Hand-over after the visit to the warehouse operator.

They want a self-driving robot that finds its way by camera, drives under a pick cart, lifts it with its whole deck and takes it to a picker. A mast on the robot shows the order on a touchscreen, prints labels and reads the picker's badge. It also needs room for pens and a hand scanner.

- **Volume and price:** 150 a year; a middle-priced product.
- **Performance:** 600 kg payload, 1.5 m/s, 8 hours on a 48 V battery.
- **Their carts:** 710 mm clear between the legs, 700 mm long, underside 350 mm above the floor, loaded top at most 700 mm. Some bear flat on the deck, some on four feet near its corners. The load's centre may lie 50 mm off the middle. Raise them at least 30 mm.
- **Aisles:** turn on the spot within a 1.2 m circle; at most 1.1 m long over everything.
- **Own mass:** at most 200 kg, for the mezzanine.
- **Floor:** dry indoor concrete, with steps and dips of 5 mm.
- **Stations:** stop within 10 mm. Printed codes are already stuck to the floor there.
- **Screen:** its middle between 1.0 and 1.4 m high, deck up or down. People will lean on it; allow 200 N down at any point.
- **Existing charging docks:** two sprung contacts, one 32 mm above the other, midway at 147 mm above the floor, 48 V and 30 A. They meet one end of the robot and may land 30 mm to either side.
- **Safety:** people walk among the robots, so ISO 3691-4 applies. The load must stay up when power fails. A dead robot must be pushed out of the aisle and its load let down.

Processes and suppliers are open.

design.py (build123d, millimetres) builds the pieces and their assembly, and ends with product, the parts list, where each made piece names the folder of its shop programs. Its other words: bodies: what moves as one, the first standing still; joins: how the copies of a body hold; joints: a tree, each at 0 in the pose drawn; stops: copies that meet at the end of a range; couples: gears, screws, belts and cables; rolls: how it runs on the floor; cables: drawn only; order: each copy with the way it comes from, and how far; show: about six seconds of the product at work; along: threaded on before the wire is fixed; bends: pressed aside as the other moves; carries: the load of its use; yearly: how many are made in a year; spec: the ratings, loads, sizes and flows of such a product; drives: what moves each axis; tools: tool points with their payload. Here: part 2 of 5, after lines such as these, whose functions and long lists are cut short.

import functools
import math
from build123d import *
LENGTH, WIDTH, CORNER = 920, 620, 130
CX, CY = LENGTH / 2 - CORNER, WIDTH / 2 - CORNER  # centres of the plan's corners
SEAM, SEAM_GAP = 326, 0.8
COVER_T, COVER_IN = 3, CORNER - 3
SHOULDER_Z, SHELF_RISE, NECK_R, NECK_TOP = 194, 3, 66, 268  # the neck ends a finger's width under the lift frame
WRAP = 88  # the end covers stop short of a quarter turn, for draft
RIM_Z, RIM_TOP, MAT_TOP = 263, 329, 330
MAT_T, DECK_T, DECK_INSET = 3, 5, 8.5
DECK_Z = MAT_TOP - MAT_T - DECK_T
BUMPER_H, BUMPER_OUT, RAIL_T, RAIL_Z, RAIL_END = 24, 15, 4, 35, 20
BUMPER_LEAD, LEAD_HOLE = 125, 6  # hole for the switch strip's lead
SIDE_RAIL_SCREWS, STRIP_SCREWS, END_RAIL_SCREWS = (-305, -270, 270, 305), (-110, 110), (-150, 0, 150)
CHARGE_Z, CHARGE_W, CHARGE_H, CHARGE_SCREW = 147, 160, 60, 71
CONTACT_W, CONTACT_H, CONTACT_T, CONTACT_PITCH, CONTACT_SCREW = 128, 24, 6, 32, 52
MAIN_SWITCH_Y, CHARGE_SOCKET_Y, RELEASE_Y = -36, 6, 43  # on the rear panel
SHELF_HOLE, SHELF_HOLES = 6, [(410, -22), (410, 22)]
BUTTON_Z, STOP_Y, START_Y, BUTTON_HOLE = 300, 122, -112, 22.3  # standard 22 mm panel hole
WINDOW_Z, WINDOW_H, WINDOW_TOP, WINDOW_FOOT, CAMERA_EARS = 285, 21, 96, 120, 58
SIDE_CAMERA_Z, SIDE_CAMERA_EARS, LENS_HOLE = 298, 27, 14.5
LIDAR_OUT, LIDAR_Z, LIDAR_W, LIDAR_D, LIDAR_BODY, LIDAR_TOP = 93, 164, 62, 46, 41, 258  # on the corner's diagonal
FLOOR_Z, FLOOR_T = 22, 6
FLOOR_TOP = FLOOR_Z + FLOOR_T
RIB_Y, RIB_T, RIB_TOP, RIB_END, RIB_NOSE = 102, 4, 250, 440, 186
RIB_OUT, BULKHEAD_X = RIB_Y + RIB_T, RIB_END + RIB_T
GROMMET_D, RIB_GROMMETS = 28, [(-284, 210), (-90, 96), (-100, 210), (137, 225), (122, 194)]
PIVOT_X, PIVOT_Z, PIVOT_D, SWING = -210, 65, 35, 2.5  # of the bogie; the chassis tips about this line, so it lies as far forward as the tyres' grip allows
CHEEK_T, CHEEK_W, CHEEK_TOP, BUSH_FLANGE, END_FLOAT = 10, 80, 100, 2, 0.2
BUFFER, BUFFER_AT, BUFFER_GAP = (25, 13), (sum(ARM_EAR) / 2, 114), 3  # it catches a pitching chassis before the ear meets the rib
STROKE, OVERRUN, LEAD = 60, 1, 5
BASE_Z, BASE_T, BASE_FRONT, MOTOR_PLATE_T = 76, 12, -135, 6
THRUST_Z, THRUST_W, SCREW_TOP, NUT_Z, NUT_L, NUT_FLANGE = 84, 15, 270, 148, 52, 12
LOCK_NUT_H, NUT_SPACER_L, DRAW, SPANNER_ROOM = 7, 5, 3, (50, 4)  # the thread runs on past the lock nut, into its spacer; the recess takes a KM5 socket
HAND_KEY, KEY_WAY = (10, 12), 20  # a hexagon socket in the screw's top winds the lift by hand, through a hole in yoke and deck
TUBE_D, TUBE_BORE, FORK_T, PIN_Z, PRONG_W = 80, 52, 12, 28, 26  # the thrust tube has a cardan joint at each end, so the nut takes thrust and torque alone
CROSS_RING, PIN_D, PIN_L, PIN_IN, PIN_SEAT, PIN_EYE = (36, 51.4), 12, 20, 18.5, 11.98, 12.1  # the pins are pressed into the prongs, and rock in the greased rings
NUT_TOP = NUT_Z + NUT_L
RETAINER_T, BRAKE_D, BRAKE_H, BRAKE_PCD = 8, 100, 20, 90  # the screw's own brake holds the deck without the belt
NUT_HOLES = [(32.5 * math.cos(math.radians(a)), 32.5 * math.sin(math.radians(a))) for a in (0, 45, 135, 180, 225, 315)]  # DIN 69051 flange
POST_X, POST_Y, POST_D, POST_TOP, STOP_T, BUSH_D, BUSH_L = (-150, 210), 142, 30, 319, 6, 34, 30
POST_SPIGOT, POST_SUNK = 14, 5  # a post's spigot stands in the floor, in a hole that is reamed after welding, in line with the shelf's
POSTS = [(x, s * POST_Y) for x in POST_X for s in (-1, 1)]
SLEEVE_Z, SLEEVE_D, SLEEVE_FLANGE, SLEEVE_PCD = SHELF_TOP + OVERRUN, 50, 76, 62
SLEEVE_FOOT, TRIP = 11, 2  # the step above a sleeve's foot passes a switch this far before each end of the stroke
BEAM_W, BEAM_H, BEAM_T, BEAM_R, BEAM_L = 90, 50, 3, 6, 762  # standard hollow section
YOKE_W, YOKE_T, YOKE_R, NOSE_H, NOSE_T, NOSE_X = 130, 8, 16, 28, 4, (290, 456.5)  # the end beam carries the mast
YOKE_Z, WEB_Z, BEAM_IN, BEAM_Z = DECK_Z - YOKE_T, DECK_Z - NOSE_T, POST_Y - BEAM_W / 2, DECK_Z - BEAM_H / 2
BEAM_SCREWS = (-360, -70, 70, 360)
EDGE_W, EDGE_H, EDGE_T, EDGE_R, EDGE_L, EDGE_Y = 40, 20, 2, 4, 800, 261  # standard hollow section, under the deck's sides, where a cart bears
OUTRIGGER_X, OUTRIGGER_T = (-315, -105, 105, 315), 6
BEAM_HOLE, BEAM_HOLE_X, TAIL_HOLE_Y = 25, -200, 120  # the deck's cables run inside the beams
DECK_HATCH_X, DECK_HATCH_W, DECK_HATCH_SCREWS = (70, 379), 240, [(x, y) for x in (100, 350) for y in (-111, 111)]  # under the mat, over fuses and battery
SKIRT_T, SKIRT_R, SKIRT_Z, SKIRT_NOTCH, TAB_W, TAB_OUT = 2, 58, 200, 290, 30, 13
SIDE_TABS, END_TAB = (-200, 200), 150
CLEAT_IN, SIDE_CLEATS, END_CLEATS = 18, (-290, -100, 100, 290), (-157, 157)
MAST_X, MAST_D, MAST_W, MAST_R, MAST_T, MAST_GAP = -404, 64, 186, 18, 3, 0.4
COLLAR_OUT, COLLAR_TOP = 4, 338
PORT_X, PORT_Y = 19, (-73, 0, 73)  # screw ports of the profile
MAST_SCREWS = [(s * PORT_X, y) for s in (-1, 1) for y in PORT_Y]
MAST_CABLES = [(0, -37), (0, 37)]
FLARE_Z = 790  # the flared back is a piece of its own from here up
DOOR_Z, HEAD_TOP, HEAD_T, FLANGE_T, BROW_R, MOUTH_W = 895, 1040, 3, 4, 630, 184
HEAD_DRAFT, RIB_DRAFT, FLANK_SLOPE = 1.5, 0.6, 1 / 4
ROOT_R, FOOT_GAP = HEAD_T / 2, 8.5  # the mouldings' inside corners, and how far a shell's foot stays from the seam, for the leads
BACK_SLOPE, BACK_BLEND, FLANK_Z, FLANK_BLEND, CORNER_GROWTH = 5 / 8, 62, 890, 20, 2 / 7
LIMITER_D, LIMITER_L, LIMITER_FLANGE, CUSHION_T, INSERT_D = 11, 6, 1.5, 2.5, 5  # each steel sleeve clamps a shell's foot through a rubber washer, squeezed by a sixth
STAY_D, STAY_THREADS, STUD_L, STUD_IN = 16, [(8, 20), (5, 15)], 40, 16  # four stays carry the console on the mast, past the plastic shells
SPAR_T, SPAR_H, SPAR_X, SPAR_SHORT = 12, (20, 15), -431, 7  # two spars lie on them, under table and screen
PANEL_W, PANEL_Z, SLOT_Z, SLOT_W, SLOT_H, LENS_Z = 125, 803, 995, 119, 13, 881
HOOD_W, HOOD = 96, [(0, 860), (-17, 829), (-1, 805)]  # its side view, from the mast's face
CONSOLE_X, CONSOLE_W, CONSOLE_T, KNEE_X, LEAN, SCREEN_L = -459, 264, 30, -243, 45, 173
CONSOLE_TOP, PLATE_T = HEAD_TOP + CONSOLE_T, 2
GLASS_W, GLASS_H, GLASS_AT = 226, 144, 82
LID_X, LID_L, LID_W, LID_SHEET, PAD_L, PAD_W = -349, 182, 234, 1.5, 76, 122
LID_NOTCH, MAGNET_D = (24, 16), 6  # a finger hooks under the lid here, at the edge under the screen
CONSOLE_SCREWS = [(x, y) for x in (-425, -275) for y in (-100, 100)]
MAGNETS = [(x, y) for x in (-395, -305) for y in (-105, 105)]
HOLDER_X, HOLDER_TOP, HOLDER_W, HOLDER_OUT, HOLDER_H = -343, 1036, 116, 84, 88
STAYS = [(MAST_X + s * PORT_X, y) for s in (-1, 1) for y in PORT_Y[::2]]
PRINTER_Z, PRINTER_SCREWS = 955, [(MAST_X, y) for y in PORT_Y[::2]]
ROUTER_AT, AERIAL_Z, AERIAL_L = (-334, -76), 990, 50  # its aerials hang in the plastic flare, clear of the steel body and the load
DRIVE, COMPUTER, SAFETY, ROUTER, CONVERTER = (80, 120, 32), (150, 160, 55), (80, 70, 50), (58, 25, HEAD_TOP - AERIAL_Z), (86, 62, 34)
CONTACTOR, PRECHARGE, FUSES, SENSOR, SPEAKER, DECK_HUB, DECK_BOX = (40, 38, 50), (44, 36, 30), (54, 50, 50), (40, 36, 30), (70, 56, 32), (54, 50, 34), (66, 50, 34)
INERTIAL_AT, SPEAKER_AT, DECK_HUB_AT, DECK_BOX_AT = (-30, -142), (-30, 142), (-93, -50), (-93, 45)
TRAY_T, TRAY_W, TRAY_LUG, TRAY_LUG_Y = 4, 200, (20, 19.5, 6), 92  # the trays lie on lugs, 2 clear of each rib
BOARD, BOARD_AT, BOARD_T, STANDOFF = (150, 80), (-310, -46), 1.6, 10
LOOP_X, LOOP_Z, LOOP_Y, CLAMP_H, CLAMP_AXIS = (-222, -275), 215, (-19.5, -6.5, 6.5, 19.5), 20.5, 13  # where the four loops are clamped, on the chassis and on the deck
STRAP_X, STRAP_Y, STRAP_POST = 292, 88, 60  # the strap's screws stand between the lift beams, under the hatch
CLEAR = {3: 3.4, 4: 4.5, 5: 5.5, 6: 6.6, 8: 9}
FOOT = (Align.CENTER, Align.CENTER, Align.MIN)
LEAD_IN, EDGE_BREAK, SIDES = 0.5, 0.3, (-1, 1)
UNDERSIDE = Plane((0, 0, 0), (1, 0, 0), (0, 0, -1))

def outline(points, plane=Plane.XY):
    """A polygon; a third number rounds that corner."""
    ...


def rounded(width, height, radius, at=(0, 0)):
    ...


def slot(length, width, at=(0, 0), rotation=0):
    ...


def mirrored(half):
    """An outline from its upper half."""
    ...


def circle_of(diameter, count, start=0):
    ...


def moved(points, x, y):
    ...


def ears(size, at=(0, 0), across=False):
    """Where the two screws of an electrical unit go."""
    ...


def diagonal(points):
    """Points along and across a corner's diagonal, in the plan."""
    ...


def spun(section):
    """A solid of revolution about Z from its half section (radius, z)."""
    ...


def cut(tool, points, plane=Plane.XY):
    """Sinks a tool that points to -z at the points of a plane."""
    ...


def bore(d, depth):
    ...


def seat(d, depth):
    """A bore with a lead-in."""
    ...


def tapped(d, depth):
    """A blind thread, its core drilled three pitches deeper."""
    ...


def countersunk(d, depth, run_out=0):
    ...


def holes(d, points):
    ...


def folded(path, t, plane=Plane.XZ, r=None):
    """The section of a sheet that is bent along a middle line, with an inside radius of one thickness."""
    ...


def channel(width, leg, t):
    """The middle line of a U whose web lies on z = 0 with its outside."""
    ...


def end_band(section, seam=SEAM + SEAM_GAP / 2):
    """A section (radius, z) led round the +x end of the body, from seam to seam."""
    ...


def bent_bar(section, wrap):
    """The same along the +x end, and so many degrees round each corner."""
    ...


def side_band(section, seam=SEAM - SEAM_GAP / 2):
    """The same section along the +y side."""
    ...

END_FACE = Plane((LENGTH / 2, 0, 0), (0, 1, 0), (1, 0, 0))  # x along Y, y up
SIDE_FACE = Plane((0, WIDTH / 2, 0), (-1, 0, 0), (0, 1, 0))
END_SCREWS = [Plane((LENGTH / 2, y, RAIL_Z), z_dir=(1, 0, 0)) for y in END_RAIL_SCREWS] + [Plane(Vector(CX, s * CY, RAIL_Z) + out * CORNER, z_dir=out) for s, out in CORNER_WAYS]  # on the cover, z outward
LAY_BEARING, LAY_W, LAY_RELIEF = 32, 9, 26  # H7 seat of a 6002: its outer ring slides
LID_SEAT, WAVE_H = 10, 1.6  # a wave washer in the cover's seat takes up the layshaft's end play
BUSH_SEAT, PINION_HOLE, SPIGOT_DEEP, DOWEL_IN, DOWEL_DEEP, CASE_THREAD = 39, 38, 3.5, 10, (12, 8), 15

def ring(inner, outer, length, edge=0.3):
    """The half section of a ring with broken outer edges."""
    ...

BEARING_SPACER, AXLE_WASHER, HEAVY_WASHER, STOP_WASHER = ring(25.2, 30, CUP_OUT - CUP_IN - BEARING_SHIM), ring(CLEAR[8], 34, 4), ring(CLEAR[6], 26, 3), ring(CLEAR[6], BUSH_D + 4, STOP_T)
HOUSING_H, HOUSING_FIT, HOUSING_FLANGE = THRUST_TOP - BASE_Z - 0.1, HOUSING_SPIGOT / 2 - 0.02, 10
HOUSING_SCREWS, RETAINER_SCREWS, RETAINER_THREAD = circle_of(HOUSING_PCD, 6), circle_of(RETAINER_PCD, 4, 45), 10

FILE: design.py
BEARING_HOUSING = [(SPANNER_ROOM[0] / 2, 0), (HOUSING_FIT - 1, 0), (HOUSING_FIT, 1), (HOUSING_FIT, BASE_T), (50, BASE_T), (50, BASE_T + HOUSING_FLANGE - 0.5), (49.5, BASE_T + HOUSING_FLANGE), (37, BASE_T + HOUSING_FLANGE),
                   (37, HOUSING_H), (26.5, HOUSING_H), (26, HOUSING_H - 0.5), (26, THRUST_Z - BASE_Z), (22, THRUST_Z - BASE_Z), (22, SPANNER_ROOM[1]), (SPANNER_ROOM[0] / 2, SPANNER_ROOM[1])]
NUT_SPACER = ring(25.1, 33, NUT_SPACER_L)


def make_bearing_housing():
    with BuildPart() as housing:
        add(spun(BEARING_HOUSING))
        cut(bore(CLEAR[6], HOUSING_FLANGE), HOUSING_SCREWS, Plane.XY.offset(BASE_T + HOUSING_FLANGE))
        cut(tapped(5, RETAINER_THREAD), RETAINER_SCREWS, Plane.XY.offset(HOUSING_H))
    return housing.part


def make_nut_spacer():
    with BuildPart() as spacer:
        add(spun(NUT_SPACER))
    return spacer.part


BRAKE_SCREWS = circle_of(BRAKE_PCD, 3, 90)


def make_bearing_retainer():
    """It carries the screw's brake."""
    with BuildPart() as retainer:
        with BuildSketch():
            Circle(BRAKE_D / 2 + 1)
            holes(44, [(0, 0)])
            holes(4, BRAKE_SCREWS)
        extrude(amount=RETAINER_T)
        cut(countersunk(5, RETAINER_T), RETAINER_SCREWS, Plane.XY.offset(RETAINER_T))
    return retainer.part


CARDAN_Z, PRONG_L = (NUT_TOP + PIN_Z, YOKE_Z - PIN_Z), PIN_Z + PRONG_W / 2 - FORK_T
TUBE_L = CARDAN_Z[1] - CARDAN_Z[0] + PRONG_W
TUBE_PINS = (PRONG_W / 2, TUBE_L - PRONG_W / 2)
THRUST_TUBE, CARDAN_FORK, CARDAN_RING = ring(TUBE_BORE, TUBE_D, TUBE_L, LEAD_IN), ring(TUBE_BORE, TUBE_D, FORK_T + PRONG_L, LEAD_IN), ring(*CROSS_RING, PRONG_W, LEAD_IN)


def prongs(start, pin_z):
    """Leaves two prongs of a tube's end, on its y axis, with the seats of their pins."""
    with Locations(*[(s * (PRONG_W + TUBE_D) / 2, 0, start) for s in SIDES]):
        Box(TUBE_D, TUBE_D, PRONG_L, align=FOOT, mode=Mode.SUBTRACT)
    for s in SIDES:
        cut(seat(PIN_SEAT, TUBE_D / 2), [(0, 0)], Plane((0, s * TUBE_D / 2, pin_z), z_dir=(0, s, 0)))


def make_thrust_tube():
    with BuildPart() as tube:
        add(spun(THRUST_TUBE))
        for start, pin_z in zip((0, TUBE_L - PRONG_L), TUBE_PINS):
            prongs(start, pin_z)
    return tube.part


def make_cardan_fork():
    """One stands on the ball nut's flange, the other hangs under the yoke."""
    with BuildPart() as fork:
        add(spun(CARDAN_FORK))
        prongs(FORK_T, PIN_Z)
        cut(bore(8, FORK_T), NUT_HOLES, UNDERSIDE)
    return fork.part


def make_cardan_ring():
    with BuildPart() as cross:
        add(spun(CARDAN_RING))
        for x, y in circle_of(CROSS_RING[1], 4):
            cut(bore(PIN_EYE, PIN_D), [(0, 0)], Plane((x, y, PRONG_W / 2), z_dir=(x, y, 0)))
    return cross.part


POST_L, POST_THREAD = POST_TOP - FLOOR_TOP + POST_SUNK, (6, 13)
POST_R, SPIGOT_R = POST_D / 2 - 0.01, POST_SPIGOT / 2 - 0.02
GUIDE_POST = [(0, 0), (SPIGOT_R - LEAD_IN, 0), (SPIGOT_R, LEAD_IN), (SPIGOT_R, POST_SUNK), (POST_R - 0.7, POST_SUNK), (POST_R, POST_SUNK + 1), (POST_R, POST_L - 1), (POST_R - 0.7, POST_L), (0, POST_L)]


def make_guide_post():
    with BuildPart() as post:
        add(spun(GUIDE_POST))
        cut(tapped(*POST_THREAD), [(0, 0)], UNDERSIDE)
        cut(tapped(*POST_THREAD), [(0, 0, POST_L)])
    return post.part


SLEEVE_L, SLEEVE_STOP, BUSH_AT = DECK_Z + DECK_T - SLEEVE_Z, POST_TOP - STROKE - OVERRUN - SLEEVE_Z, 2
SLEEVE_HOLES, SLEEVE_FIT, SLEEVE_R, SLEEVE_SEAT = circle_of(SLEEVE_PCD, 4, 45), SLEEVE_D / 2 - 0.02, SLEEVE_D / 2 - 0.5, DECK_Z - BEAM_H - 2 - SLEEVE_Z
BUSH_Z, SLEEVE_BORE, SLEEVE_MOUTH = (BUSH_AT, SLEEVE_STOP - BUSH_AT - BUSH_L), POST_D + 1, BUSH_D + 6
GUIDE_SLEEVE = [(BUSH_D / 2 + LEAD_IN, 0), (20.5, 0), (21, 0.5), (21, SLEEVE_FOOT), (SLEEVE_R, SLEEVE_FOOT), (SLEEVE_R, SLEEVE_SEAT - 2), (SLEEVE_FIT, SLEEVE_SEAT), (SLEEVE_FIT, SLEEVE_L - DECK_T),
                (SLEEVE_FLANGE / 2, SLEEVE_L - DECK_T), (SLEEVE_FLANGE / 2, SLEEVE_L - 0.5), (SLEEVE_FLANGE / 2 - 0.5, SLEEVE_L),
                (SLEEVE_MOUTH / 2, SLEEVE_L), (SLEEVE_MOUTH / 2, SLEEVE_STOP), (BUSH_D / 2 + LEAD_IN, SLEEVE_STOP), (BUSH_D / 2, SLEEVE_STOP - LEAD_IN), (BUSH_D / 2, BUSH_Z[1]),
                (SLEEVE_BORE / 2, BUSH_Z[1]), (SLEEVE_BORE / 2, BUSH_AT + BUSH_L), (BUSH_D / 2, BUSH_AT + BUSH_L), (BUSH_D / 2, LEAD_IN)]


def make_guide_sleeve():
    """It is let down over its post into both walls of the beam. Its seats, and the posts' in shelves and floor, are machined after welding."""
    with BuildPart() as sleeve:
        add(spun(GUIDE_SLEEVE))
        cut(countersunk(5, DECK_T), SLEEVE_HOLES, Plane.XY.offset(SLEEVE_L))
    return sleeve.part


def make_stop_washer():
    with BuildPart() as washer:
        add(spun(STOP_WASHER))
        cut(countersunk(6, STOP_T), [(0, 0, STOP_T)])
    return washer.part


YOKE_PATH, NOSE_PATH = channel(YOKE_W, -BEAM_H, YOKE_T), channel(2 * BEAM_IN, -NOSE_H, NOSE_T)
YOKE_HOLE, YOKE_HOLES = 10, [(y, x) for x, y in NUT_HOLES]  # wide: the upper fork is set plumb over the screw before its screws are tightened
NOSE_L, NOSE_MID, CABLE_HOLE = NOSE_X[1] - NOSE_X[0], sum(NOSE_X) / 2, 26
BEAM_SEATS = [(x, 0) for x in POST_X]
BEAM_TAPS = {4: [(x, 0) for x in BEAM_SCREWS] + [(x, y + math.copysign(POST_Y, -y)) for x, y in DECK_HATCH_SCREWS], 5: [p for at in BEAM_SEATS for p in moved(SLEEVE_HOLES, *at)]}


def make_lift_beam():
    """A closed section, so that a load on the deck's edge doesn't twist it."""
    top = Plane.XY.offset(BEAM_H / 2)
    with BuildPart() as beam:
        with BuildSketch(Plane.YZ):
            RectangleRounded(BEAM_W, BEAM_H, BEAM_R)
            RectangleRounded(BEAM_W - 2 * BEAM_T, BEAM_H - 2 * BEAM_T, BEAM_R - BEAM_T, mode=Mode.SUBTRACT)
        extrude(amount=BEAM_L / 2, both=True)
        cut(seat(SLEEVE_D, BEAM_H), BEAM_SEATS, top)
        for d, points in BEAM_TAPS.items():
            cut(bore(d, BEAM_T), points, top)
        cut(bore(BEAM_HOLE, BEAM_W), [(BEAM_HOLE_X, 0)], Plane.XZ.offset(BEAM_W / 2))
    return beam.part


def make_lift_yoke():
    with BuildPart() as yoke:
        extrude(folded(YOKE_PATH, YOKE_T, Plane.YZ, YOKE_R), BEAM_IN, both=True)
        cut(bore(YOKE_HOLE, YOKE_T), YOKE_HOLES)
        cut(bore(KEY_WAY, YOKE_T), [(0, 0)])
    return yoke.part


def make_end_beam():
    with BuildPart() as beam:
        extrude(folded(NOSE_PATH, NOSE_T, Plane.YZ), NOSE_L / 2, both=True)
        cut(bore(CLEAR[8], NOSE_T), moved(MAST_SCREWS, MAST_X + NOSE_MID, 0))
        cut(bore(CABLE_HOLE, NOSE_T), moved(MAST_CABLES, MAST_X + NOSE_MID, 0))
    return beam.part


def make_tail_plate():
    """It closes and ties the rear ends of the beams, behind the battery's way out."""
    with BuildPart() as plate:
        with BuildSketch():
            RectangleRounded(2 * POST_Y + BEAM_W, BEAM_H, BEAM_R)
            holes(GROMMET_D, [(s * TAIL_HOLE_Y, 0) for s in SIDES])
        extrude(amount=RIB_T)
    return plate.part


def make_edge_rail():
    with BuildPart() as rail:
        with BuildSketch(Plane.YZ):
            RectangleRounded(EDGE_W, EDGE_H, EDGE_R)
            RectangleRounded(EDGE_W - 2 * EDGE_T, EDGE_H - 2 * EDGE_T, EDGE_R - EDGE_T, mode=Mode.SUBTRACT)
        extrude(amount=EDGE_L / 2, both=True)
    return rail.part


def make_outrigger():
    """It reaches from the lift beam through the skirt and under the edge rail, a finger's width over the covers' neck. Drawn from the rear, y up."""
    root, rail, low, under = BEAM_IN + BEAM_W, EDGE_Y - EDGE_W / 2, DECK_Z - NOSE_H, DECK_Z - EDGE_H
    with BuildPart() as arm:
        extrude(outline([(root, DECK_Z - BEAM_H), (rail - 12, low, 30), (EDGE_Y + 12, low, 4), (EDGE_Y + 12, under), (rail, under, 3), (rail, DECK_Z), (root, DECK_Z)]), OUTRIGGER_T)
    return arm.part


# ---- Deck
SKIRT_X, SKIRT_Y = CX + SKIRT_R, CY + SKIRT_R
SKIRT_SCREWS = [(x, SKIRT_Y - TAB_OUT) for x in SIDE_TABS] + [(s * (SKIRT_X + TAB_OUT), END_TAB) for s in (1, -1)]
CLEAT_SCREWS = [(x, s * (WIDTH / 2 - CLEAT_IN)) for s in (1, -1) for x in SIDE_CLEATS] + [(s * (LENGTH / 2 - CLEAT_IN), y) for s in (1, -1) for y in END_CLEATS]
SLEEVE_SCREWS = [p for at in POSTS for p in moved(SLEEVE_HOLES, *at)]
DECK_SCREWS = [(x, s * POST_Y) for s in (1, -1) for x in BEAM_SCREWS]


def deck_outline():
    return RectangleRounded(LENGTH - 2 * DECK_INSET, WIDTH - 2 * DECK_INSET, CORNER - DECK_INSET)


def deck_hatch_outline(play=0):
    front, back = DECK_HATCH_X
    return rounded(back - front + 2 * play, DECK_HATCH_W + 2 * play, 10 + play, ((front + back) / 2, 0))


def make_deck_plate():
    with BuildPart() as plate:
        with BuildSketch():
            deck_outline()
            add(deck_hatch_outline(0.5), mode=Mode.SUBTRACT)
            holes(SLEEVE_FLANGE + 2, POSTS)
            holes(17, NUT_HOLES)  # room for the heads of the upper fork's screws
            holes(KEY_WAY, [(0, 0)])
            holes(CLEAR[8], moved(MAST_SCREWS, MAST_X, 0))
            holes(CABLE_HOLE, moved(MAST_CABLES, MAST_X, 0))
            holes(4, SKIRT_SCREWS + [(-x, -y) for x, y in SKIRT_SCREWS] + ears(DECK_HUB, DECK_HUB_AT, True) + ears(DECK_BOX, DECK_BOX_AT, True) + [(LOOP_X[1], 0)])
        extrude(amount=DECK_T)
        cut(countersunk(4, DECK_T), DECK_SCREWS + CLEAT_SCREWS, Plane.XY.offset(DECK_T))
    return plate.part


def make_deck_hatch():
    with BuildPart() as hatch:
        with BuildSketch():
            add(deck_hatch_outline())
            holes(SLEEVE_FLANGE + 2, POSTS[2:])
        extrude(amount=DECK_T)
        cut(countersunk(4, DECK_T), DECK_HATCH_SCREWS, Plane.XY.offset(DECK_T))
    return hatch.part


def collar_outline(play=0, mode=Mode.ADD):
    out = COLLAR_OUT + play
    return RectangleRounded(MAST_D + 2 * out, MAST_W + 2 * out, MAST_R + out, mode=mode)


def make_deck_mat():
    """It lies inside the rim's lip, and rolls back from the hatch."""
    with BuildPart() as mat:
        with BuildSketch():
            deck_outline()
            with Locations((MAST_X, 0)):
                collar_outline(0.3, Mode.SUBTRACT)
                Rectangle(MAST_D, 1, align=(Align.MAX, Align.CENTER), mode=Mode.SUBTRACT)  # a slit, so that a new mat goes round the mast
        extrude(amount=MAT_T)
    return mat.part


SKIRT_TOP, SKIRT_GAP, TAB_L = DECK_Z - 8 - SKIRT_Z, 0.5, TAB_OUT + 9
SKIRT_PATH = [(SKIRT_X, SKIRT_GAP), (SKIRT_X, SKIRT_Y), (-SKIRT_X, SKIRT_Y), (-SKIRT_X, SKIRT_GAP)]
TAB_PATH = [(0, SKIRT_TOP), (0, DECK_Z - SKIRT_Z - SKIRT_T / 2), (TAB_L, DECK_Z - SKIRT_Z - SKIRT_T / 2)]
SKIRT_OPEN, SKIRT_SLOT, OUTRIGGER_SLOT = 130, 40, OUTRIGGER_T + 5  # openings for the end beam, the leads of buttons and cameras, and the outriggers


def make_skirt():
    with BuildPart() as skirt:
        extrude(folded(SKIRT_PATH, SKIRT_T, Plane.XY, SKIRT_R - SKIRT_T / 2), SKIRT_TOP, dir=(0, 0, 1))
        with Locations((0, 0, SKIRT_NOTCH - SKIRT_Z)):
            Box(LENGTH, 2 * SKIRT_OPEN, 50, align=FOOT, mode=Mode.SUBTRACT)
            Box(SKIRT_SLOT, WIDTH, 50, align=FOOT, mode=Mode.SUBTRACT)
            with Locations(*[(x, 0) for x in OUTRIGGER_X]):
                Box(OUTRIGGER_SLOT, WIDTH, 50, align=FOOT, mode=Mode.SUBTRACT)
        walls = [((x, SKIRT_Y, 0), Vector(0, -1, 0)) for x in SIDE_TABS] + [((s * SKIRT_X, END_TAB, 0), Vector(s, 0, 0)) for s in (1, -1)]
        for at, out in walls:
            extrude(folded(TAB_PATH, SKIRT_T, Plane(at, out, out.cross(Vector(0, 0, 1)))), TAB_W / 2, both=True)
        cut(bore(CLEAR[4], SKIRT_T), SKIRT_SCREWS, Plane.XY.offset(DECK_Z - SKIRT_Z))
    return skirt.part


CLEAT = (25, 34, 20)
CLEAT_HOLE = CLEAT[0] / 2 + COVER_T - CLEAT_IN


def make_rim_cleat():
    with BuildPart() as cleat:
        Box(*CLEAT)
        cut(bore(4, CLEAT[2]), [(CLEAT_HOLE, 0, CLEAT[2] / 2)])
    return cleat.part


# ---- Covers, rim and bumper: sections (radius from the corner's centre, z)
COVER_INSIDE = [(NECK_R - COVER_T, NECK_TOP), (NECK_R - COVER_T, SHOULDER_Z + SHELF_RISE - COVER_T + 0.1, 5), (COVER_IN, SHOULDER_Z - COVER_T + 0.1, 6), (COVER_IN, FLOOR_Z)]
COVER_SECTION = [(CORNER, FLOOR_Z), (CORNER, SHOULDER_Z, 9), (NECK_R, SHOULDER_Z + SHELF_RISE, 2), (NECK_R, NECK_TOP)] + COVER_INSIDE
RIM_INSIDE = [(CORNER - 8.2, RIM_TOP), (COVER_IN, RIM_TOP - 5.2, 3), (COVER_IN, RIM_Z + 12.2, 5), (CORNER - 15.2, RIM_Z)]
RIM_SECTION = [(CORNER - 11, RIM_Z), (CORNER, RIM_Z + 11, 11), (CORNER, RIM_TOP - 4, 6), (CORNER - 4, RIM_TOP)] + RIM_INSIDE
RAIL_SECTION = [(0, -5), (RAIL_T - 1, -5), (RAIL_T - 1, -5.6), (RAIL_T, -5.2), (RAIL_T, 5.2), (RAIL_T - 1, 5.6), (RAIL_T - 1, 5), (0, 5)]  # barbed
BUMPER_SECTION = [(CORNER, FLOOR_Z), (CORNER + BUMPER_OUT, FLOOR_Z, 9), (CORNER + BUMPER_OUT, FLOOR_Z + BUMPER_H, 9), (CORNER, FLOOR_Z + BUMPER_H)] + [(CORNER + r, RAIL_Z + z) for r, z in RAIL_SECTION[::-1]]


def lidar_opening():
    with BuildSketch(mode=Mode.PRIVATE) as opening:
        with Locations((CX, CY)):
            Circle(CORNER - 8.5)
            Circle(NECK_R + 3, mode=Mode.SUBTRACT)
        edge = diagonal([(55, -LIDAR_W / 2 - 2.5), (190, -LIDAR_W / 2 - 2.5)])
        add(outline(edge + [(CX + 15, edge[1][1] + 30), (CX + 15, edge[0][1])]), mode=Mode.INTERSECT)
        fillet(opening.vertices(), 8.5)
    return opening.sketch


def charge_window():
    return rounded(CHARGE_W + 1, CHARGE_H + 1, 3.5, (0, CHARGE_Z))


def end_cover(front):
    with BuildPart(mode=Mode.PRIVATE) as cover:
        add(end_band(COVER_SECTION))
        extrude(Plane.XY.offset(SHOULDER_Z - 8) * lidar_opening(), 20, mode=Mode.SUBTRACT)
        for place in END_SCREWS:
            cut(bore(CLEAR[4], 6), [(0, 0, 1)], place)
        cut(bore(LEAD_HOLE, 5), [(BUMPER_LEAD, RAIL_Z)], END_FACE)
        extrude(END_FACE * charge_window(), -5, mode=Mode.SUBTRACT)
        if front:
            cut(bore(SHELF_HOLE, 12), SHELF_HOLES, Plane.XY.offset(SHOULDER_Z + 6))
    return cover.part


def make_front_cover():
    return end_cover(True)


def make_rear_cover():  # as the front, with the switch panel in place of the charging plate
    return end_cover(False)


def make_side_cover():
    with BuildPart() as cover:
        add(side_band(COVER_SECTION))
        cut(bore(CLEAR[4], 5), [(x, RAIL_Z) for x in SIDE_RAIL_SCREWS + STRIP_SCREWS], SIDE_FACE)
    return cover.part


def rim_window(play=0):
    foot, top, half = WINDOW_FOOT / 2 - play, WINDOW_TOP / 2 - play, WINDOW_H / 2 - play
    return outline([(x, WINDOW_Z + z, 3.5 - play / 2) for x, z in ((-foot, -half), (foot, -half), (top, half), (-top, half))])


def make_end_rim():
    with BuildPart() as rim:
        add(end_band(RIM_SECTION))
        extrude(END_FACE * rim_window(), -5, mode=Mode.SUBTRACT)
        cut(bore(BUTTON_HOLE, 5), [(STOP_Y, BUTTON_Z), (START_Y, BUTTON_Z)], END_FACE)
    return rim.part


def make_side_rim():
    with BuildPart() as rim:
        add(side_band(RIM_SECTION))
        cut(bore(LENS_HOLE, 5), [(0, SIDE_CAMERA_Z)], SIDE_FACE)
        cut(bore(CLEAR[3], 5), [(s * SIDE_CAMERA_EARS, SIDE_CAMERA_Z) for s in (1, -1)], SIDE_FACE)
    return rim.part


BEZEL_T, EYE = 14, (78, 10)


def make_camera_bezel():
    """Drawn on the rim's face: x across, y up, z outward."""
    with BuildPart() as bezel:
        extrude(Plane.XY.offset(-0.4) * rim_window(0.2), -BEZEL_T + 0.4)
        with BuildSketch(Plane.XY.offset(-COVER_T)):
            with Locations((0, WINDOW_Z + 5)):
                RectangleRounded(2 * CAMERA_EARS + 14, 24, 3)
        extrude(amount=COVER_T - BEZEL_T)
        extrude(rim_window(1.6), -6, mode=Mode.SUBTRACT)
        with BuildSketch():
            with Locations((0, WINDOW_Z)):
                SlotOverall(EYE[0] + 0.6, EYE[1] + 0.6)
        extrude(amount=-BEZEL_T, mode=Mode.SUBTRACT)
        cut(bore(2.3, 9), [(s * CAMERA_EARS, -WINDOW_Z - 8) for s in (1, -1)], Plane((0, 0, -BEZEL_T), (1, 0, 0), (0, 0, -1)))
    return bezel.part


def rail_profile():
    return outline([(z, r) for r, z in RAIL_SECTION], Plane.YZ)


def make_side_rail():
    with BuildPart() as rail:
        extrude(rail_profile(), SIDE_RAIL_SCREWS[-1] + RAIL_END, both=True)
        cut(countersunk(4, RAIL_T), [(x, 0, RAIL_T) for x in SIDE_RAIL_SCREWS + STRIP_SCREWS])
    return rail.part


def make_end_rail():
    """It runs round both corners, so the safety edge is clipped on from end to end."""
    with BuildPart() as rail:
        add(bent_bar([(CORNER + r, RAIL_Z + z) for r, z in RAIL_SECTION], WRAP))
        for place in END_SCREWS:
            cut(countersunk(4, RAIL_T + 1, run_out=1), [(0, 0, RAIL_T)], place)
        cut(bore(LEAD_HOLE, RAIL_T), [(BUMPER_LEAD, RAIL_Z, RAIL_T)], END_FACE)
    return rail.part


def make_end_bumper():
    return end_band(BUMPER_SECTION, SEAM)


def make_side_bumper():
    return side_band(BUMPER_SECTION, SEAM)


PANEL_DEEP = LENGTH / 2 + 1 - BULKHEAD_X
INSULATOR_T = PANEL_DEEP - TRAY_T
CONTACT_AT = [(0, s * CONTACT_PITCH / 2) for s in (1, -1)]
CONTACT_SCREWS = [(s * CONTACT_SCREW, y) for _, y in CONTACT_AT for s in (1, -1)]
INSULATOR_SCREWS, HEAD_ROOM = [(s * CHARGE_SCREW, 0) for s in (1, -1)], (8, 5)
CONTACT_POCKET, CONTACT_SUNK = (CONTACT_W + 0.6, CONTACT_H + 0.6, 3.5), CONTACT_T - 0.5


def make_charging_insulator():
    with BuildPart() as block:
        with BuildSketch():
            RectangleRounded(CHARGE_W, CHARGE_H, 3)
            holes(CLEAR[5], CONTACT_SCREWS)
            holes(CLEAR[4], INSULATOR_SCREWS)
        extrude(amount=INSULATOR_T)
        for at in CONTACT_AT:
            extrude(Plane.XY.offset(INSULATOR_T) * rounded(*CONTACT_POCKET, at), -CONTACT_SUNK, mode=Mode.SUBTRACT)
        cut(bore(*HEAD_ROOM), INSULATOR_SCREWS, Plane.XY.offset(INSULATOR_T))
    return block.part


def make_charging_contact():
    with BuildPart() as bar:
        with BuildSketch():
            RectangleRounded(CONTACT_W, CONTACT_H, 4)
        extrude(amount=CONTACT_T)
        cut(countersunk(5, CONTACT_T), [(s * CONTACT_SCREW, 0, CONTACT_T) for s in (1, -1)])
    return bar.part


def make_switch_panel():  # a tray that keeps the switches behind the bumper's line
    with BuildPart() as panel:
        with BuildSketch():
            RectangleRounded(CHARGE_W, CHARGE_H, 3)
            holes(BUTTON_HOLE, [(y, 0) for y in (MAIN_SWITCH_Y, CHARGE_SOCKET_Y, RELEASE_Y)])
            holes(CLEAR[4], INSULATOR_SCREWS)
        extrude(amount=PANEL_DEEP)
        extrude(Plane.XY.offset(COVER_T) * rounded(CHARGE_W - 5, CHARGE_H - 5, 1.5), PANEL_DEEP, mode=Mode.SUBTRACT)
    return panel.part


# ---- Mast: two halves of one extruded profile, on a collar
COLLAR_H, COLLAR_R = COLLAR_TOP - DECK_Z - DECK_T, 3
PORT_CORE, PORT_THREADS, MAST_FACE = 6.8, (24, 18), MAST_X - MAST_D / 2


def make_mast_collar():
    with BuildPart() as collar:
        with BuildSketch():
            collar_outline()
            holes(CLEAR[8], MAST_SCREWS)
            holes(CABLE_HOLE, MAST_CABLES)
        extrude(amount=COLLAR_H)
        fillet(collar.faces().sort_by(Axis.Z)[-1].outer_wire().edges(), COLLAR_R)
    return collar.part


def mast_profile():
    """The half that faces -x."""
    with BuildSketch(mode=Mode.PRIVATE) as profile:
        RectangleRounded(MAST_D, MAST_W, MAST_R)
        RectangleRounded(MAST_D - 2 * MAST_T, MAST_W - 2 * MAST_T, MAST_R - MAST_T, mode=Mode.SUBTRACT)
        with Locations(*[(-PORT_X, y) for y in PORT_Y]):
            Circle(7)
            with Locations((-8, 0)):
                Rectangle(7, 4)
            Circle(PORT_CORE / 2, mode=Mode.SUBTRACT)
        split(bisect_by=Plane.YZ.offset(-MAST_GAP / 2), keep=Keep.BOTTOM)
    return profile.sketch


def mast_half(length, top_ports):
    with BuildPart(mode=Mode.PRIVATE) as half:
        extrude(mast_profile(), length, dir=(0, 0, 1))
        cut(bore(8, PORT_THREADS[0]), [(-PORT_X, y) for y in PORT_Y], UNDERSIDE)
        cut(bore(8, PORT_THREADS[1]), [(-PORT_X, y, length) for y in top_ports])
    return half.part


PANEL_SEAT, PANEL_T = 1.5, 2
MAST_OUTSIDE = Plane((-MAST_D / 2, 0, -COLLAR_TOP), (0, -1, 0), (-1, 0, 0))  # x across, y the height over the floor


def mast_opening(width, bottom, radius, top=DOOR_Z + 20):
    return outline([(-width / 2, bottom, radius), (width / 2, bottom, radius), (width / 2, top), (-width / 2, top)])

MAST_RECESS, MAST_WINDOW = (PANEL_W + 0.6, PANEL_Z - 0.3, 12), (90, PANEL_Z + 5, 6)
WINDOW_DEEP = 22


def make_mast_front():
    with BuildPart() as mast:
        add(mast_half(DOOR_Z - COLLAR_TOP, PORT_Y[::2]))
        extrude(MAST_OUTSIDE * mast_opening(*MAST_RECESS), -PANEL_SEAT, mode=Mode.SUBTRACT)
        extrude(MAST_OUTSIDE * mast_opening(*MAST_WINDOW), -WINDOW_DEEP, mode=Mode.SUBTRACT)
    return mast.part


def make_mast_back():
    return mast_half(FLARE_Z - COLLAR_TOP, PORT_Y)


# ---- Head. Its pieces are drawn in the robot's frame.
def brow(z):
    """The x of the head's front, which leans out above the column."""
    return MAST_FACE - BROW_R + math.sqrt(BROW_R ** 2 - max(z - DOOR_Z, 0) ** 2)


def ramp(run, blend):
    """Nothing, then a parabola that long, then a straight line of slope 1."""
    return max(run, 0) ** 2 / (2 * blend) if run < blend else run - blend / 2


def head_section(z):
    """The x of the flare's back, its half width and its corner radius."""
    wider = FLANK_SLOPE * ramp(z - FLANK_Z, FLANK_BLEND)
    return MAST_X + MAST_D / 2 + BACK_SLOPE * ramp(z - FLARE_Z, BACK_BLEND), MAST_W / 2 + wider, MAST_R + CORNER_GROWTH * wider


@functools.cache
def head_body(side, wall=0.0):
    """The flare's front (-1) or back (1), or the room inside it; it narrows away from the seam, for draft."""
    foot, steps = (FLARE_Z, 25) if side > 0 else (DOOR_Z, 15)
    foot, top, wires = foot - bool(wall), HEAD_TOP + bool(wall), []
    for z in (foot + (top - foot) * k / steps for k in range(steps + 1)):
        back, half, corner = head_section(z)
        near, far = MAST_X - side * (1 + wall), back - 1.15 * wall if side > 0 else brow(z) + 1.3 * wall
        y = lambda x: half - wall - side * (x - MAST_X) * math.tan(math.radians(HEAD_DRAFT))
        wires.append(outline(mirrored([(near, y(near)), (far, y(far), corner - wall)])).wire().moved(Pos(0, 0, z)))
    return Solid.make_loft(wires)


def brow_band(outside, inside, width, z0, z1):
    """A strip that follows the head's front, between two depths under it."""
    with BuildPart(mode=Mode.PRIVATE) as band:
        with BuildSketch(Plane.XZ):
            with Locations((MAST_FACE - BROW_R, DOOR_Z)):
                Circle(BROW_R + inside)
                Circle(BROW_R + outside, mode=Mode.SUBTRACT)
            with Locations((MAST_FACE, (z0 + z1) / 2)):
                Rectangle(100, z1 - z0, mode=Mode.INTERSECT)
        extrude(amount=width / 2, both=True)
    return band.part


def label_slot():
    extrude(Plane.YZ.offset(MAST_FACE + 8) * slot(SLOT_W, SLOT_H, (0, SLOT_Z)), -30, mode=Mode.SUBTRACT)


def block(x0, x1, y0, y1, z0, z1):
    return Solid.make_box(x1 - x0, y1 - y0, z1 - z0).moved(Pos(x0, y0, z0))


def flange(side, z, t, start=0, reach=180):
    """A rib that lies on the level z and thickens away from the seam; a negative t hangs under it."""
    x0, x1 = MAST_X + side * start, MAST_X + side * reach
    with BuildPart(mode=Mode.PRIVATE) as rib:
        extrude(outline([(x0, z), (x1, z), (x1, z + t + math.copysign(reach - start, t) * math.tan(math.radians(RIB_DRAFT))), (x0, z + t)], Plane.XZ), CONSOLE_W, both=True)
    return rib.part


def inside_corners(part):
    """The edges at which two faces meet in a sharp hollow corner."""
    beside_edge = {}
    for face in part.faces():
        for edge in face.edges():
            beside_edge.setdefault(edge, []).append(face.normal_at(edge @ 0.5))
    return [edge for edge, ways in beside_edge.items() if ways[0].get_angle(ways[-1]) > 30 and part.solid().is_inside(edge @ 0.5 + (ways[0] - ways[-1]).normalized() * 0.15)]


def head_shell(side, foot, rim_t, mouth):
    """One side of the seam, with a flange on the mast and one under the console, open as far as `mouth`."""
    opening = outline(mirrored([(MAST_X - side, MOUTH_W / 2), (mouth, MOUTH_W / 2 - abs(mouth - MAST_X) * math.tan(math.radians(HEAD_DRAFT)), 10)]), Plane.XY.offset(HEAD_TOP))
    with BuildPart(mode=Mode.PRIVATE) as shell:
        add(head_body(side))
        add(head_body(side, HEAD_T), mode=Mode.SUBTRACT)
        add(flange(side, foot, FLANGE_T - 0.2, FOOT_GAP, 60) & head_body(side, HEAD_T / 2))
        add((flange(side, HEAD_TOP, -rim_t) & head_body(side, HEAD_T / 2)) - extrude(opening, 10, both=True, mode=Mode.PRIVATE))
        split(bisect_by=Plane.YZ.offset(MAST_X + side * MAST_GAP / 2), keep=Keep.TOP if side > 0 else Keep.BOTTOM)
        fillet(inside_corners(shell.part), ROOT_R)
        cut(bore(LIMITER_D + 0.2, 6), PORTS[side], Plane.XY.offset(foot + 6))
        cut(bore(INSERT_D, 6), INSERTS[side], Plane.XY.offset(HEAD_TOP))
    return shell.part


PORTS = {-1: [(MAST_X - PORT_X, y) for y in PORT_Y[::2]], 1: [(MAST_X + PORT_X, y) for y in PORT_Y]}
INSERTS = {-1: CONSOLE_SCREWS[:2], 1: CONSOLE_SCREWS[2:]}


def make_head_front():
    with BuildPart() as shell:
        add(head_shell(-1, DOOR_Z, 4, -438))
        add(brow_band(-3, PANEL_SEAT + 0.1, PANEL_W + 0.6, DOOR_Z - 1, HEAD_TOP + 1), mode=Mode.SUBTRACT)
        label_slot()
    return shell.part


def make_head_back():
    return head_shell(1, FLARE_Z, 2.7, -262)


STAY_Z = [foot + LIMITER_L + LIMITER_FLANGE for foot in (DOOR_Z, FLARE_Z)]
TOMMY = (5, 30)  # the cross hole by which a stay is tightened, and how far under its top


def stay_section(foot):
    return ring(0, STAY_D, HEAD_TOP - foot, LEAD_IN)


def stay(foot):
    """It screws onto a stud in the mast's port, and so clamps the shell's foot too."""
    length = HEAD_TOP - foot
    with BuildPart(mode=Mode.PRIVATE) as bar:
        add(spun(stay_section(foot)))
        cut(tapped(*STAY_THREADS[0]), [(0, 0)], UNDERSIDE)
        cut(tapped(*STAY_THREADS[1]), [(0, 0, length)])
        cut(bore(TOMMY[0], STAY_D), [(0, length - TOMMY[1])], Plane.YZ.offset(STAY_D / 2))
    return bar.part


def make_front_stay():
    return stay(STAY_Z[0])


def make_back_stay():
    return stay(STAY_Z[1])


def make_printer_panel():
    with BuildPart() as panel:
        add(brow_band(PANEL_SEAT - PANEL_T, PANEL_SEAT, PANEL_W, DOOR_Z + 0.4, HEAD_TOP - 0.3))
        label_slot()
    return panel.part


HOOD_SLOPE = math.degrees(math.atan2(HOOD[2][0] - HOOD[1][0], HOOD[1][1] - HOOD[2][1]))
HOOD_FACE = Plane((MAST_FACE + (HOOD[1][0] + HOOD[2][0]) / 2, 0, (HOOD[1][1] + HOOD[2][1]) / 2), (0, -1, 0), (-math.cos(math.radians(HOOD_SLOPE)), 0, -math.sin(math.radians(HOOD_SLOPE))))
HOOD_CAMERA = (86, 20, 16)


def make_camera_panel():
    face = Plane((MAST_FACE + PANEL_SEAT, 0, 0), (0, -1, 0), (-1, 0, 0))
    with BuildPart() as panel:
        extrude(face * mast_opening(PANEL_W, PANEL_Z, 12, DOOR_Z - 0.4), PANEL_T)
        extrude(outline([(MAST_FACE + x, z, *r) for (x, z), r in zip(HOOD, ((), (2,), ()))] + [(MAST_FACE, HOOD[2][1])], Plane.XZ), HOOD_W / 2, both=True)
        extrude(HOOD_FACE * rounded(HOOD_CAMERA[0] + 0.3, HOOD_CAMERA[1] + 0.3, 2), -40, mode=Mode.SUBTRACT)
        cut(bore(14.4, 6), [(0, LENS_Z, 4)], face)
    return panel.part


SCREEN = Plane((KNEE_X, 0, CONSOLE_TOP), (0, -1, 0), (-math.sin(math.radians(LEAN)), 0, math.cos(math.radians(LEAN))))  # x across, y up the glass
TABLE = Plane((KNEE_X, 0, CONSOLE_TOP), (0, 1, 0), (0, 0, 1))  # x across, y toward the front
GLASS_T, GLASS_RIM, SHELL_DEEP, CONSOLE_DRAFT = 2, 3, CONSOLE_T - PLATE_T, 2
CONSOLE_HALVES = [(TABLE, KNEE_X - CONSOLE_X, 24), (SCREEN, SCREEN_L, 20)]  # face, length, corner


def console_line(deep, short=0):
    """The console's side view, that deep under its faces."""
    ends = [face.from_local_coords((0, length - short, -deep)) for face, length, _ in CONSOLE_HALVES]
    return [(ends[0].X, ends[0].Z), (KNEE_X + deep * math.tan(math.radians(LEAN / 2)), CONSOLE_TOP - deep), (ends[1].X, ends[1].Z)]


def under_console():
    front, heel, top = console_line(SHELL_DEEP, -60)
    return extrude(outline([front, (*heel, PLATE_T), top, (top[0], HEAD_TOP - 40), (front[0], HEAD_TOP - 40)], Plane.XZ), CONSOLE_W, both=True, mode=Mode.PRIVATE)


def console_body(wall=0):
    """Table and screen, mitred at the knee, or the room inside them."""
    with BuildPart(mode=Mode.PRIVATE) as body:
        for face, length, corner in CONSOLE_HALVES:
            half, end = CONSOLE_W / 2 - wall, length - wall
            with BuildPart():
                extrude(outline([(-half, -30), (half, -30), (half, end, corner - wall), (-half, end, corner - wall)], face.offset(-SHELL_DEEP)), SHELL_DEEP - wall, taper=CONSOLE_DRAFT)
                fillet(faces().sort_by(Axis(face.origin, face.z_dir))[-1].edges().sort_by(Axis(face.origin, face.y_dir))[1:], 5 - wall)
                split(bisect_by=Plane(face.origin, face.x_dir, face.y_dir.rotate(Axis((0, 0, 0), face.x_dir), -LEAN / 2)))
        fillet(body.edges().sort_by_distance(TABLE.origin)[0], ROOT_R + wall)
    return body.part


def cone(top, bottom, start, depth):
    return spun([(0, -start), (top / 2, -start), (bottom / 2, -depth), (0, -depth)])


def side_seam(side, out=2):
    """The slanted line in each side of the console."""
    line = outline([(-297, 1063), (-294, 1063), (-280, HEAD_TOP + 1), (-283, HEAD_TOP + 1)], Plane.XZ.offset(-side * (CONSOLE_W / 2 - 1.4)))
    return extrude(line, 1.4 + out, dir=(0, side, 0), mode=Mode.PRIVATE)


def lid_notch(x, past):
    """The finger's way through lid and ledge; it runs that far past the lid's edge."""
    width, deep = LID_NOTCH
    return outline(mirrored([(x + LID_L / 2 + past, width / 2), (x + LID_L / 2 - deep, width / 2, 8)]))


def make_console():
    top = Plane.XY.offset(CONSOLE_TOP)
    with BuildPart() as console:
        add(console_body())
        add(console_body(HEAD_T), mode=Mode.SUBTRACT)
        extrude(top.offset(-2) * rounded(LID_L + 6, LID_W + 6, 18, (LID_X, 0)), -2)
        add([cone(15, 14, 2, SHELL_DEEP).moved(Pos(*p, CONSOLE_TOP)) for p in CONSOLE_SCREWS] + [cone(MAGNET_D + 4.4, MAGNET_D + 4, 2, 6.5).moved(Pos(*p, CONSOLE_TOP)) for p in MAGNETS])
        extrude(top * rounded(LID_L + 0.6, LID_W + 0.6, 15, (LID_X, 0)), -LID_SHEET, mode=Mode.SUBTRACT)
        extrude(top * rounded(LID_L - 16, 170, 10, (LID_X, 0)), -5, mode=Mode.SUBTRACT)  # the way to the label roll
        extrude(top * lid_notch(LID_X, -0.2), -5, mode=Mode.SUBTRACT)
        loft([SCREEN.offset(z) * rounded(GLASS_W + 2 * out, GLASS_H + 2 * out, 3 + out, (0, GLASS_AT)) for z, out in ((-HEAD_T - 0.5, -1.6), (0.5, 2.6))], mode=Mode.SUBTRACT)
        cut(cone(11, 10, 0, SHELL_DEEP - HEAD_T), CONSOLE_SCREWS, top)
        corners = ShapeList(inside_corners(console.part))
        for deep, r in ((HEAD_T, 0.9), (HEAD_T + 1, ROOT_R), (SHELL_DEEP - HEAD_T, 1)):  # the step to the lid's ledge, the roots of the bosses, the floors of the wells
            fillet(corners.filter_by(Plane.XY).filter_by_position(Axis.Z, CONSOLE_TOP - deep - 0.1, CONSOLE_TOP - deep + 0.1), r)
        cut(bore(CLEAR[4], CONSOLE_T), CONSOLE_SCREWS, top)
        cut(bore(MAGNET_D + 0.2, LID_SHEET + 3), MAGNETS, top)
        add([under_console(), side_seam(1), side_seam(-1)], mode=Mode.SUBTRACT)
    return console.part


PLATE_PATH, PLATE_W = console_line(CONSOLE_T - PLATE_T / 2, 1), CONSOLE_W - 2
ROUTER_SCREWS, SPAR_TOP = [(x, PORT_Y[0]) for x, _ in ears(ROUTER, ROUTER_AT)], HEAD_TOP + PLATE_T + SPAR_H[0]
SPAR_HOLES = {5: [x for x, _ in STAYS[::2]], 4: [x for x, _ in PRINTER_SCREWS[:1] + ROUTER_SCREWS]}


def make_console_plate():
    with BuildPart() as plate:
        extrude(folded(PLATE_PATH, PLATE_T), PLATE_W / 2, both=True)
        for face, _, corner in CONSOLE_HALVES:
            fillet(plate.edges().filter_by(Axis(face.origin, face.z_dir)).sort_by(Axis(face.origin, face.y_dir))[-2:], corner - 1)
        extrude(Plane.XY.offset(HEAD_TOP) * rounded(LID_L - 16, 128, 8, (LID_X, 0)), PLATE_T, mode=Mode.SUBTRACT)
        cut(bore(CLEAR[4], PLATE_T), CONSOLE_SCREWS + PRINTER_SCREWS + ROUTER_SCREWS, Plane.XY.offset(HEAD_TOP + PLATE_T))
        cut(bore(CLEAR[5], PLATE_T), STAYS, Plane.XY.offset(HEAD_TOP + PLATE_T))
    return plate.part


def make_console_spar():
    """It is bonded along the console plate and screwed through it to two stays. Drawn from the side, y up."""
    (_, foot), heel, tip = console_line(SHELL_DEEP, SPAR_SHORT)
    x, z = console_line(SHELL_DEEP - SPAR_H[1], SPAR_SHORT)[2]
    knee = x - (z - SPAR_TOP) / math.tan(math.radians(LEAN))
    with BuildPart() as spar:
        extrude(outline([(SPAR_X, foot), (*heel, 4), tip, (x, z, 4), (knee, SPAR_TOP, 20), (SPAR_X, SPAR_TOP)]), SPAR_T)
        for d, xs in SPAR_HOLES.items():
            cut(bore(CLEAR[d], SPAR_H[0]), [(at, -SPAR_T / 2) for at in xs], Plane((0, SPAR_TOP, 0), (1, 0, 0), (0, 1, 0)))
    return spar.part


def make_console_lid():
    with BuildPart() as lid:
        with BuildSketch():
            RectangleRounded(LID_L, LID_W, 15)
            RectangleRounded(PAD_L + 0.6, PAD_W + 0.6, 4, mode=Mode.SUBTRACT)
            add(lid_notch(0, 1), mode=Mode.SUBTRACT)
        extrude(amount=LID_SHEET)
    return lid.part


HOLDER_T, HOLDER_DRAFT = 2.5, 3.5
HOLDER_LEAN = math.degrees(math.atan(FLANK_SLOPE)) + HOLDER_DRAFT


def holder_cup(wall=0):
    """It hangs under its rim, z = 0, with its back on y = 0; its floor lies level once it leans on the head."""
    sections = []
    for z in (bool(wall), -110):
        half, inset = HOLDER_W / 2 - wall + z / 9, wall - z * math.tan(math.radians(HOLDER_DRAFT))
        sections.append(outline([(-half, inset, 7 - wall), (half, inset, 7 - wall), (half, HOLDER_OUT - inset, 14 - wall), (-half, HOLDER_OUT - inset, 14 - wall)], Plane.XY.offset(z)))
    floor = Plane(Rot(HOLDER_LEAN, 0, 0) * Pos(0, 0, wall - HOLDER_H))
    with BuildPart(mode=Mode.PRIVATE) as cup:
        loft(sections, ruled=True)
        split(bisect_by=floor)
        fillet(cup.faces().filter_by(floor)[0].edges(), 4 - wall)
    return cup.part


def make_holder():
    with BuildPart() as holder:
        add(holder_cup())
        add(holder_cup(HOLDER_T), mode=Mode.SUBTRACT)
    return holder.part


# ---- Bought: taper roller bearing 32005
TAPER_BORE = 25  # bore
TAPER_OD = 47  # outside diameter
TAPER_T = 15  # width in all, back to back
TAPER_B = 15  # width of the inner ring
TAPER_CW = 11.5  # width of the outer ring
TAPER_RI = 0.6  # inner ring: corner radius at the back, smallest
TAPER_RO = 0.6  # outer ring: corner radius at the back, smallest
TAPER_ROLLER = 5.2  # roller diameter, middle
TAPER_N = 19  # rollers
TAPER_ANGLE = 15.996  # outer raceway from the axis
TAPER_LEAN = 13.995  # roller axis from the shaft's axis
TAPER_APEX = -65.17  # height where the cones meet
TAPER_S = 74.429  # from there to the roller's middle


def make_taper_outer_ring():
    slope = math.tan(math.radians(TAPER_ANGLE))
    with BuildPart() as ring:
        Cylinder(TAPER_OD / 2, TAPER_CW, align=(Align.CENTER, Align.CENTER, Align.MIN))
        fillet(ring.edges().filter_by(GeomType.CIRCLE).sort_by(Axis.Z)[0], TAPER_RO)
        Cone(0.04 - TAPER_APEX * slope, 0.04 + (TAPER_CW - TAPER_APEX) * slope, TAPER_CW, align=(Align.CENTER, Align.CENTER, Align.MIN), mode=Mode.SUBTRACT)
    return ring.part


def make_taper_inner_ring():
    half = math.radians(TAPER_ANGLE - TAPER_LEAN)  # the roller's own taper
    slope = math.tan(math.radians(TAPER_LEAN) - half)
    long = 0.68 * TAPER_B
    low, high = TAPER_T - 0.87 * TAPER_B, TAPER_T - 0.19 * TAPER_B  # the raceway lies between two ribs
    r_low, r_high = (low - TAPER_APEX) * slope + 0.05, (high - TAPER_APEX) * slope + 0.05
    cage = (TAPER_BORE + TAPER_OD) / 4 + 0.2 * TAPER_ROLLER
    flare = 0.41 * TAPER_B * math.tan(math.radians(TAPER_LEAN))
    with BuildPart() as ring:
        with Locations((0, 0, (low + high) / 2)):
            Cone(cage - flare, cage + flare, 0.82 * TAPER_B)
            Cone(cage - flare - 0.12 * TAPER_ROLLER, cage + flare - 0.12 * TAPER_ROLLER, 0.82 * TAPER_B, mode=Mode.SUBTRACT)
        with Locations(*[Rot(0, 0, 360 * k / TAPER_N) * Pos(0, 0, TAPER_APEX) * Rot(0, TAPER_LEAN, 0) * Pos(0, 0, TAPER_S) for k in range(TAPER_N)]):
            Cone((TAPER_S - long / 2) * math.tan(half), (TAPER_S + long / 2) * math.tan(half), long)
        with BuildSketch(Plane.XZ):
            Polygon((TAPER_BORE / 2, TAPER_T - TAPER_B), (r_low + 0.12 * TAPER_ROLLER, TAPER_T - TAPER_B), (r_low + 0.12 * TAPER_ROLLER, low), (r_low, low), (r_high, high),
                    (r_high + 0.35 * TAPER_ROLLER, high), (r_high + 0.35 * TAPER_ROLLER, TAPER_T), (TAPER_BORE / 2, TAPER_T), align=None)
        revolve(axis=Axis.Z)
        fillet(ring.edges().filter_by(GeomType.CIRCLE).group_by(Axis.Z)[-1].sort_by(SortBy.RADIUS)[0], TAPER_RI)
    return ring.part


# ---- Bought: fasteners
def socket_screw(section, top, key):
    with BuildPart(mode=Mode.PRIVATE) as screw:
        add(spun(section))
        with BuildSketch(Plane.XY.offset(top)):
            RegularPolygon(key / 2, 6, major_radius=False)
        extrude(amount=-0.55 * key, mode=Mode.SUBTRACT)
    return screw.part


def shank(d, length):
    return [(0, -length), (0.4 * d, -length), (d / 2, 0.1 * d - length)]


def make_cap_screw(d, length):
    head = {3: 5.5, 4: 7, 5: 8.5, 6: 10, 8: 13}[d] / 2
    return socket_screw(shank(d, length) + [(d / 2, 0), (head, 0), (head, 0.9 * d), (head - 0.1 * d, d), (0, d)], d, 0.8 * d)


def make_button_screw(d, length):
    head = {3: 5.7, 4: 7.6, 5: 9.5, 6: 10.5, 8: 14}[d] / 2
    return socket_screw(shank(d, length) + [(d / 2, 0), (head, 0), (head, 0.1 * d), (0.75 * head, 0.38 * d), (0.45 * head, 0.55 * d), (0, 0.55 * d)], 0.55 * d, 0.6 * d)


def make_flat_screw(d, length):
    return socket_screw(shank(d, length) + [(d / 2, -0.62 * d), (1.12 * d, 0), (0, 0)], 0, 0.6 * d)


def make_set_screw(d, length):
    return socket_screw(shank(d, length) + [(d / 2, 0), (0, 0)], 0, d / 2)


def make_tapping_screw(d, length):
    return socket_screw([(0, -length), (0.1 * d, -length), (d / 2, 0.8 * d - length), (d / 2, 0), (0.94 * d, 0), (0.94 * d, 0.48 * d), (0.64 * d, 0.83 * d), (0, 0.83 * d)], 0.83 * d, 0.6 * d)


def make_nut(d, flats, height):
    with BuildPart() as nut:
        with BuildSketch():
            RegularPolygon(flats / 2, 6, major_radius=False)
            holes(d, [(0, 0)])
        extrude(amount=height)
    return nut.part


def make_ring(inner, outer, length, start=0):
    return spun([(inner / 2, start), (outer / 2, start), (outer / 2, start + length), (inner / 2, start + length)])


def make_race(inner, outer, width, edge=0.4):
    """A bearing's ring, its edges broken."""
    r0, r1 = inner / 2, outer / 2
    return spun([(r0 + edge, 0), (r1 - edge, 0), (r1, edge), (r1, width - edge), (r1 - edge, width), (r0 + edge, width), (r0, width - edge), (r0, edge)])


def ball_track(d):
    return spun([(d / 2, 2.5), (d / 2 + 1, 3.5), (d / 2 + 1, LAY_W - 3.5), (d / 2, LAY_W - 2.5)])


def make_lay_inner():
    with BuildPart() as inner:
        add([make_race(15, 20.4, LAY_W), ball_track(20.4)])
    return inner.part


def make_lay_outer():
    with BuildPart() as outer:
        add(make_race(20.5, LAY_BEARING - 0.01, LAY_W))
        add(ball_track(20.5), mode=Mode.SUBTRACT)
    return outer.part


def make_limiter():
    return spun([(4.2, 0), (LIMITER_D / 2, 0), (LIMITER_D / 2, LIMITER_L), (7.5, LIMITER_L), (7.5, LIMITER_L + LIMITER_FLANGE), (4.2, LIMITER_L + LIMITER_FLANGE)])


def make_dowel(d=6, length=16):
    return spun([(0, 0), (d / 2 - 0.4, 0), (d / 2, 1), (d / 2, length - 1), (d / 2 - 0.4, length), (0, length)])


def make_buffer():
    r, height = BUFFER[0] / 2, BUFFER[1]
    return spun(shank(8, 10) + [(4, 0), (r, 0), (r, height - 1), (r - 1, height), (0, height)])


def make_magnet(d, height):
    return spun([(0, 0), (d / 2, 0), (d / 2, height), (0, height)])


def make_key(width, height, length):
    """DIN 6885 A; its underside lies on x = 0."""
    with BuildPart() as key:
        extrude(Plane.YZ * slot(length, width, rotation=90), height)
    return key.part


def make_square_key(width, height, length):
    """DIN 6885 B; its underside lies on x = 0."""
    with BuildPart() as key:
        Box(height, width, length, align=(Align.MIN, Align.CENTER, Align.MIN))
        chamfer(key.edges().filter_by(Axis.Z), 0.3)
    return key.part


def make_wave_washer():
    """For a bearing of 32 outside, at its working height; free, it is 3 high."""
    t = 0.4
    wave = lambda r: Edge.make_spline([(r * math.cos(a), r * math.sin(a), (WAVE_H - t) / 2 * (1 + math.cos(3 * a))) for a in map(math.radians, range(0, 360, 10))], periodic=True)
    with BuildPart() as washer:
        extrude(Face.make_surface_from_curves(wave(13.2), wave(15.8)), t, dir=(0, 0, 1))
    return washer.part


def make_standoff():
    with BuildPart() as standoff:
        add(make_nut(3, 5.5, STANDOFF))
        Cylinder(2, 3, align=FOOT)
        add(bore(3, TRAY_T))
    return standoff.part


def make_strap_post():
    with BuildPart() as post:
        add(make_nut(5, 8, STRAP_POST))
        Cylinder(3, STRAP_POST - 10, align=FOOT)
        add(bore(5, 8))
    return post.part


def make_o_ring():
    with BuildPart() as o_ring:
        Torus(28.5, 1)
    return o_ring.part


def make_shaft_seal():
    return spun([(15, 4.5), (16.5, 2), (18, 2), (18, 5), (21.5, 5), (21.5, 0), (23.5, 0), (23.5, 7), (16, 7), (15, 6)])


def make_pivot_bush():
    inside, outside = PIVOT_D / 2 + 0.02, BUSH_SEAT / 2
    return spun([(inside, -24), (outside - 0.4, -24), (outside, -23), (outside, 0), (23.5, 0), (23.5, BUSH_FLANGE), (inside + 0.8, BUSH_FLANGE), (inside, BUSH_FLANGE - 0.8)])


def make_grommet(d, t):
    r = d / 2
    return spun([(r - 2, -1.5), (r + 1.5, -1.5), (r + 1.5, 0), (r, 0), (r, t), (r + 1.5, t), (r + 1.5, t + 1.5), (r - 2, t + 1.5)])


def make_sleeve_grommet(d, length):
    r = d / 2
    return spun([(r - 1.3, -1), (r + 1, -1), (r + 1, 0), (r + 0.1, 0), (r + 0.1, length - 1), (r - 0.2, length), (r - 1.3, length)])
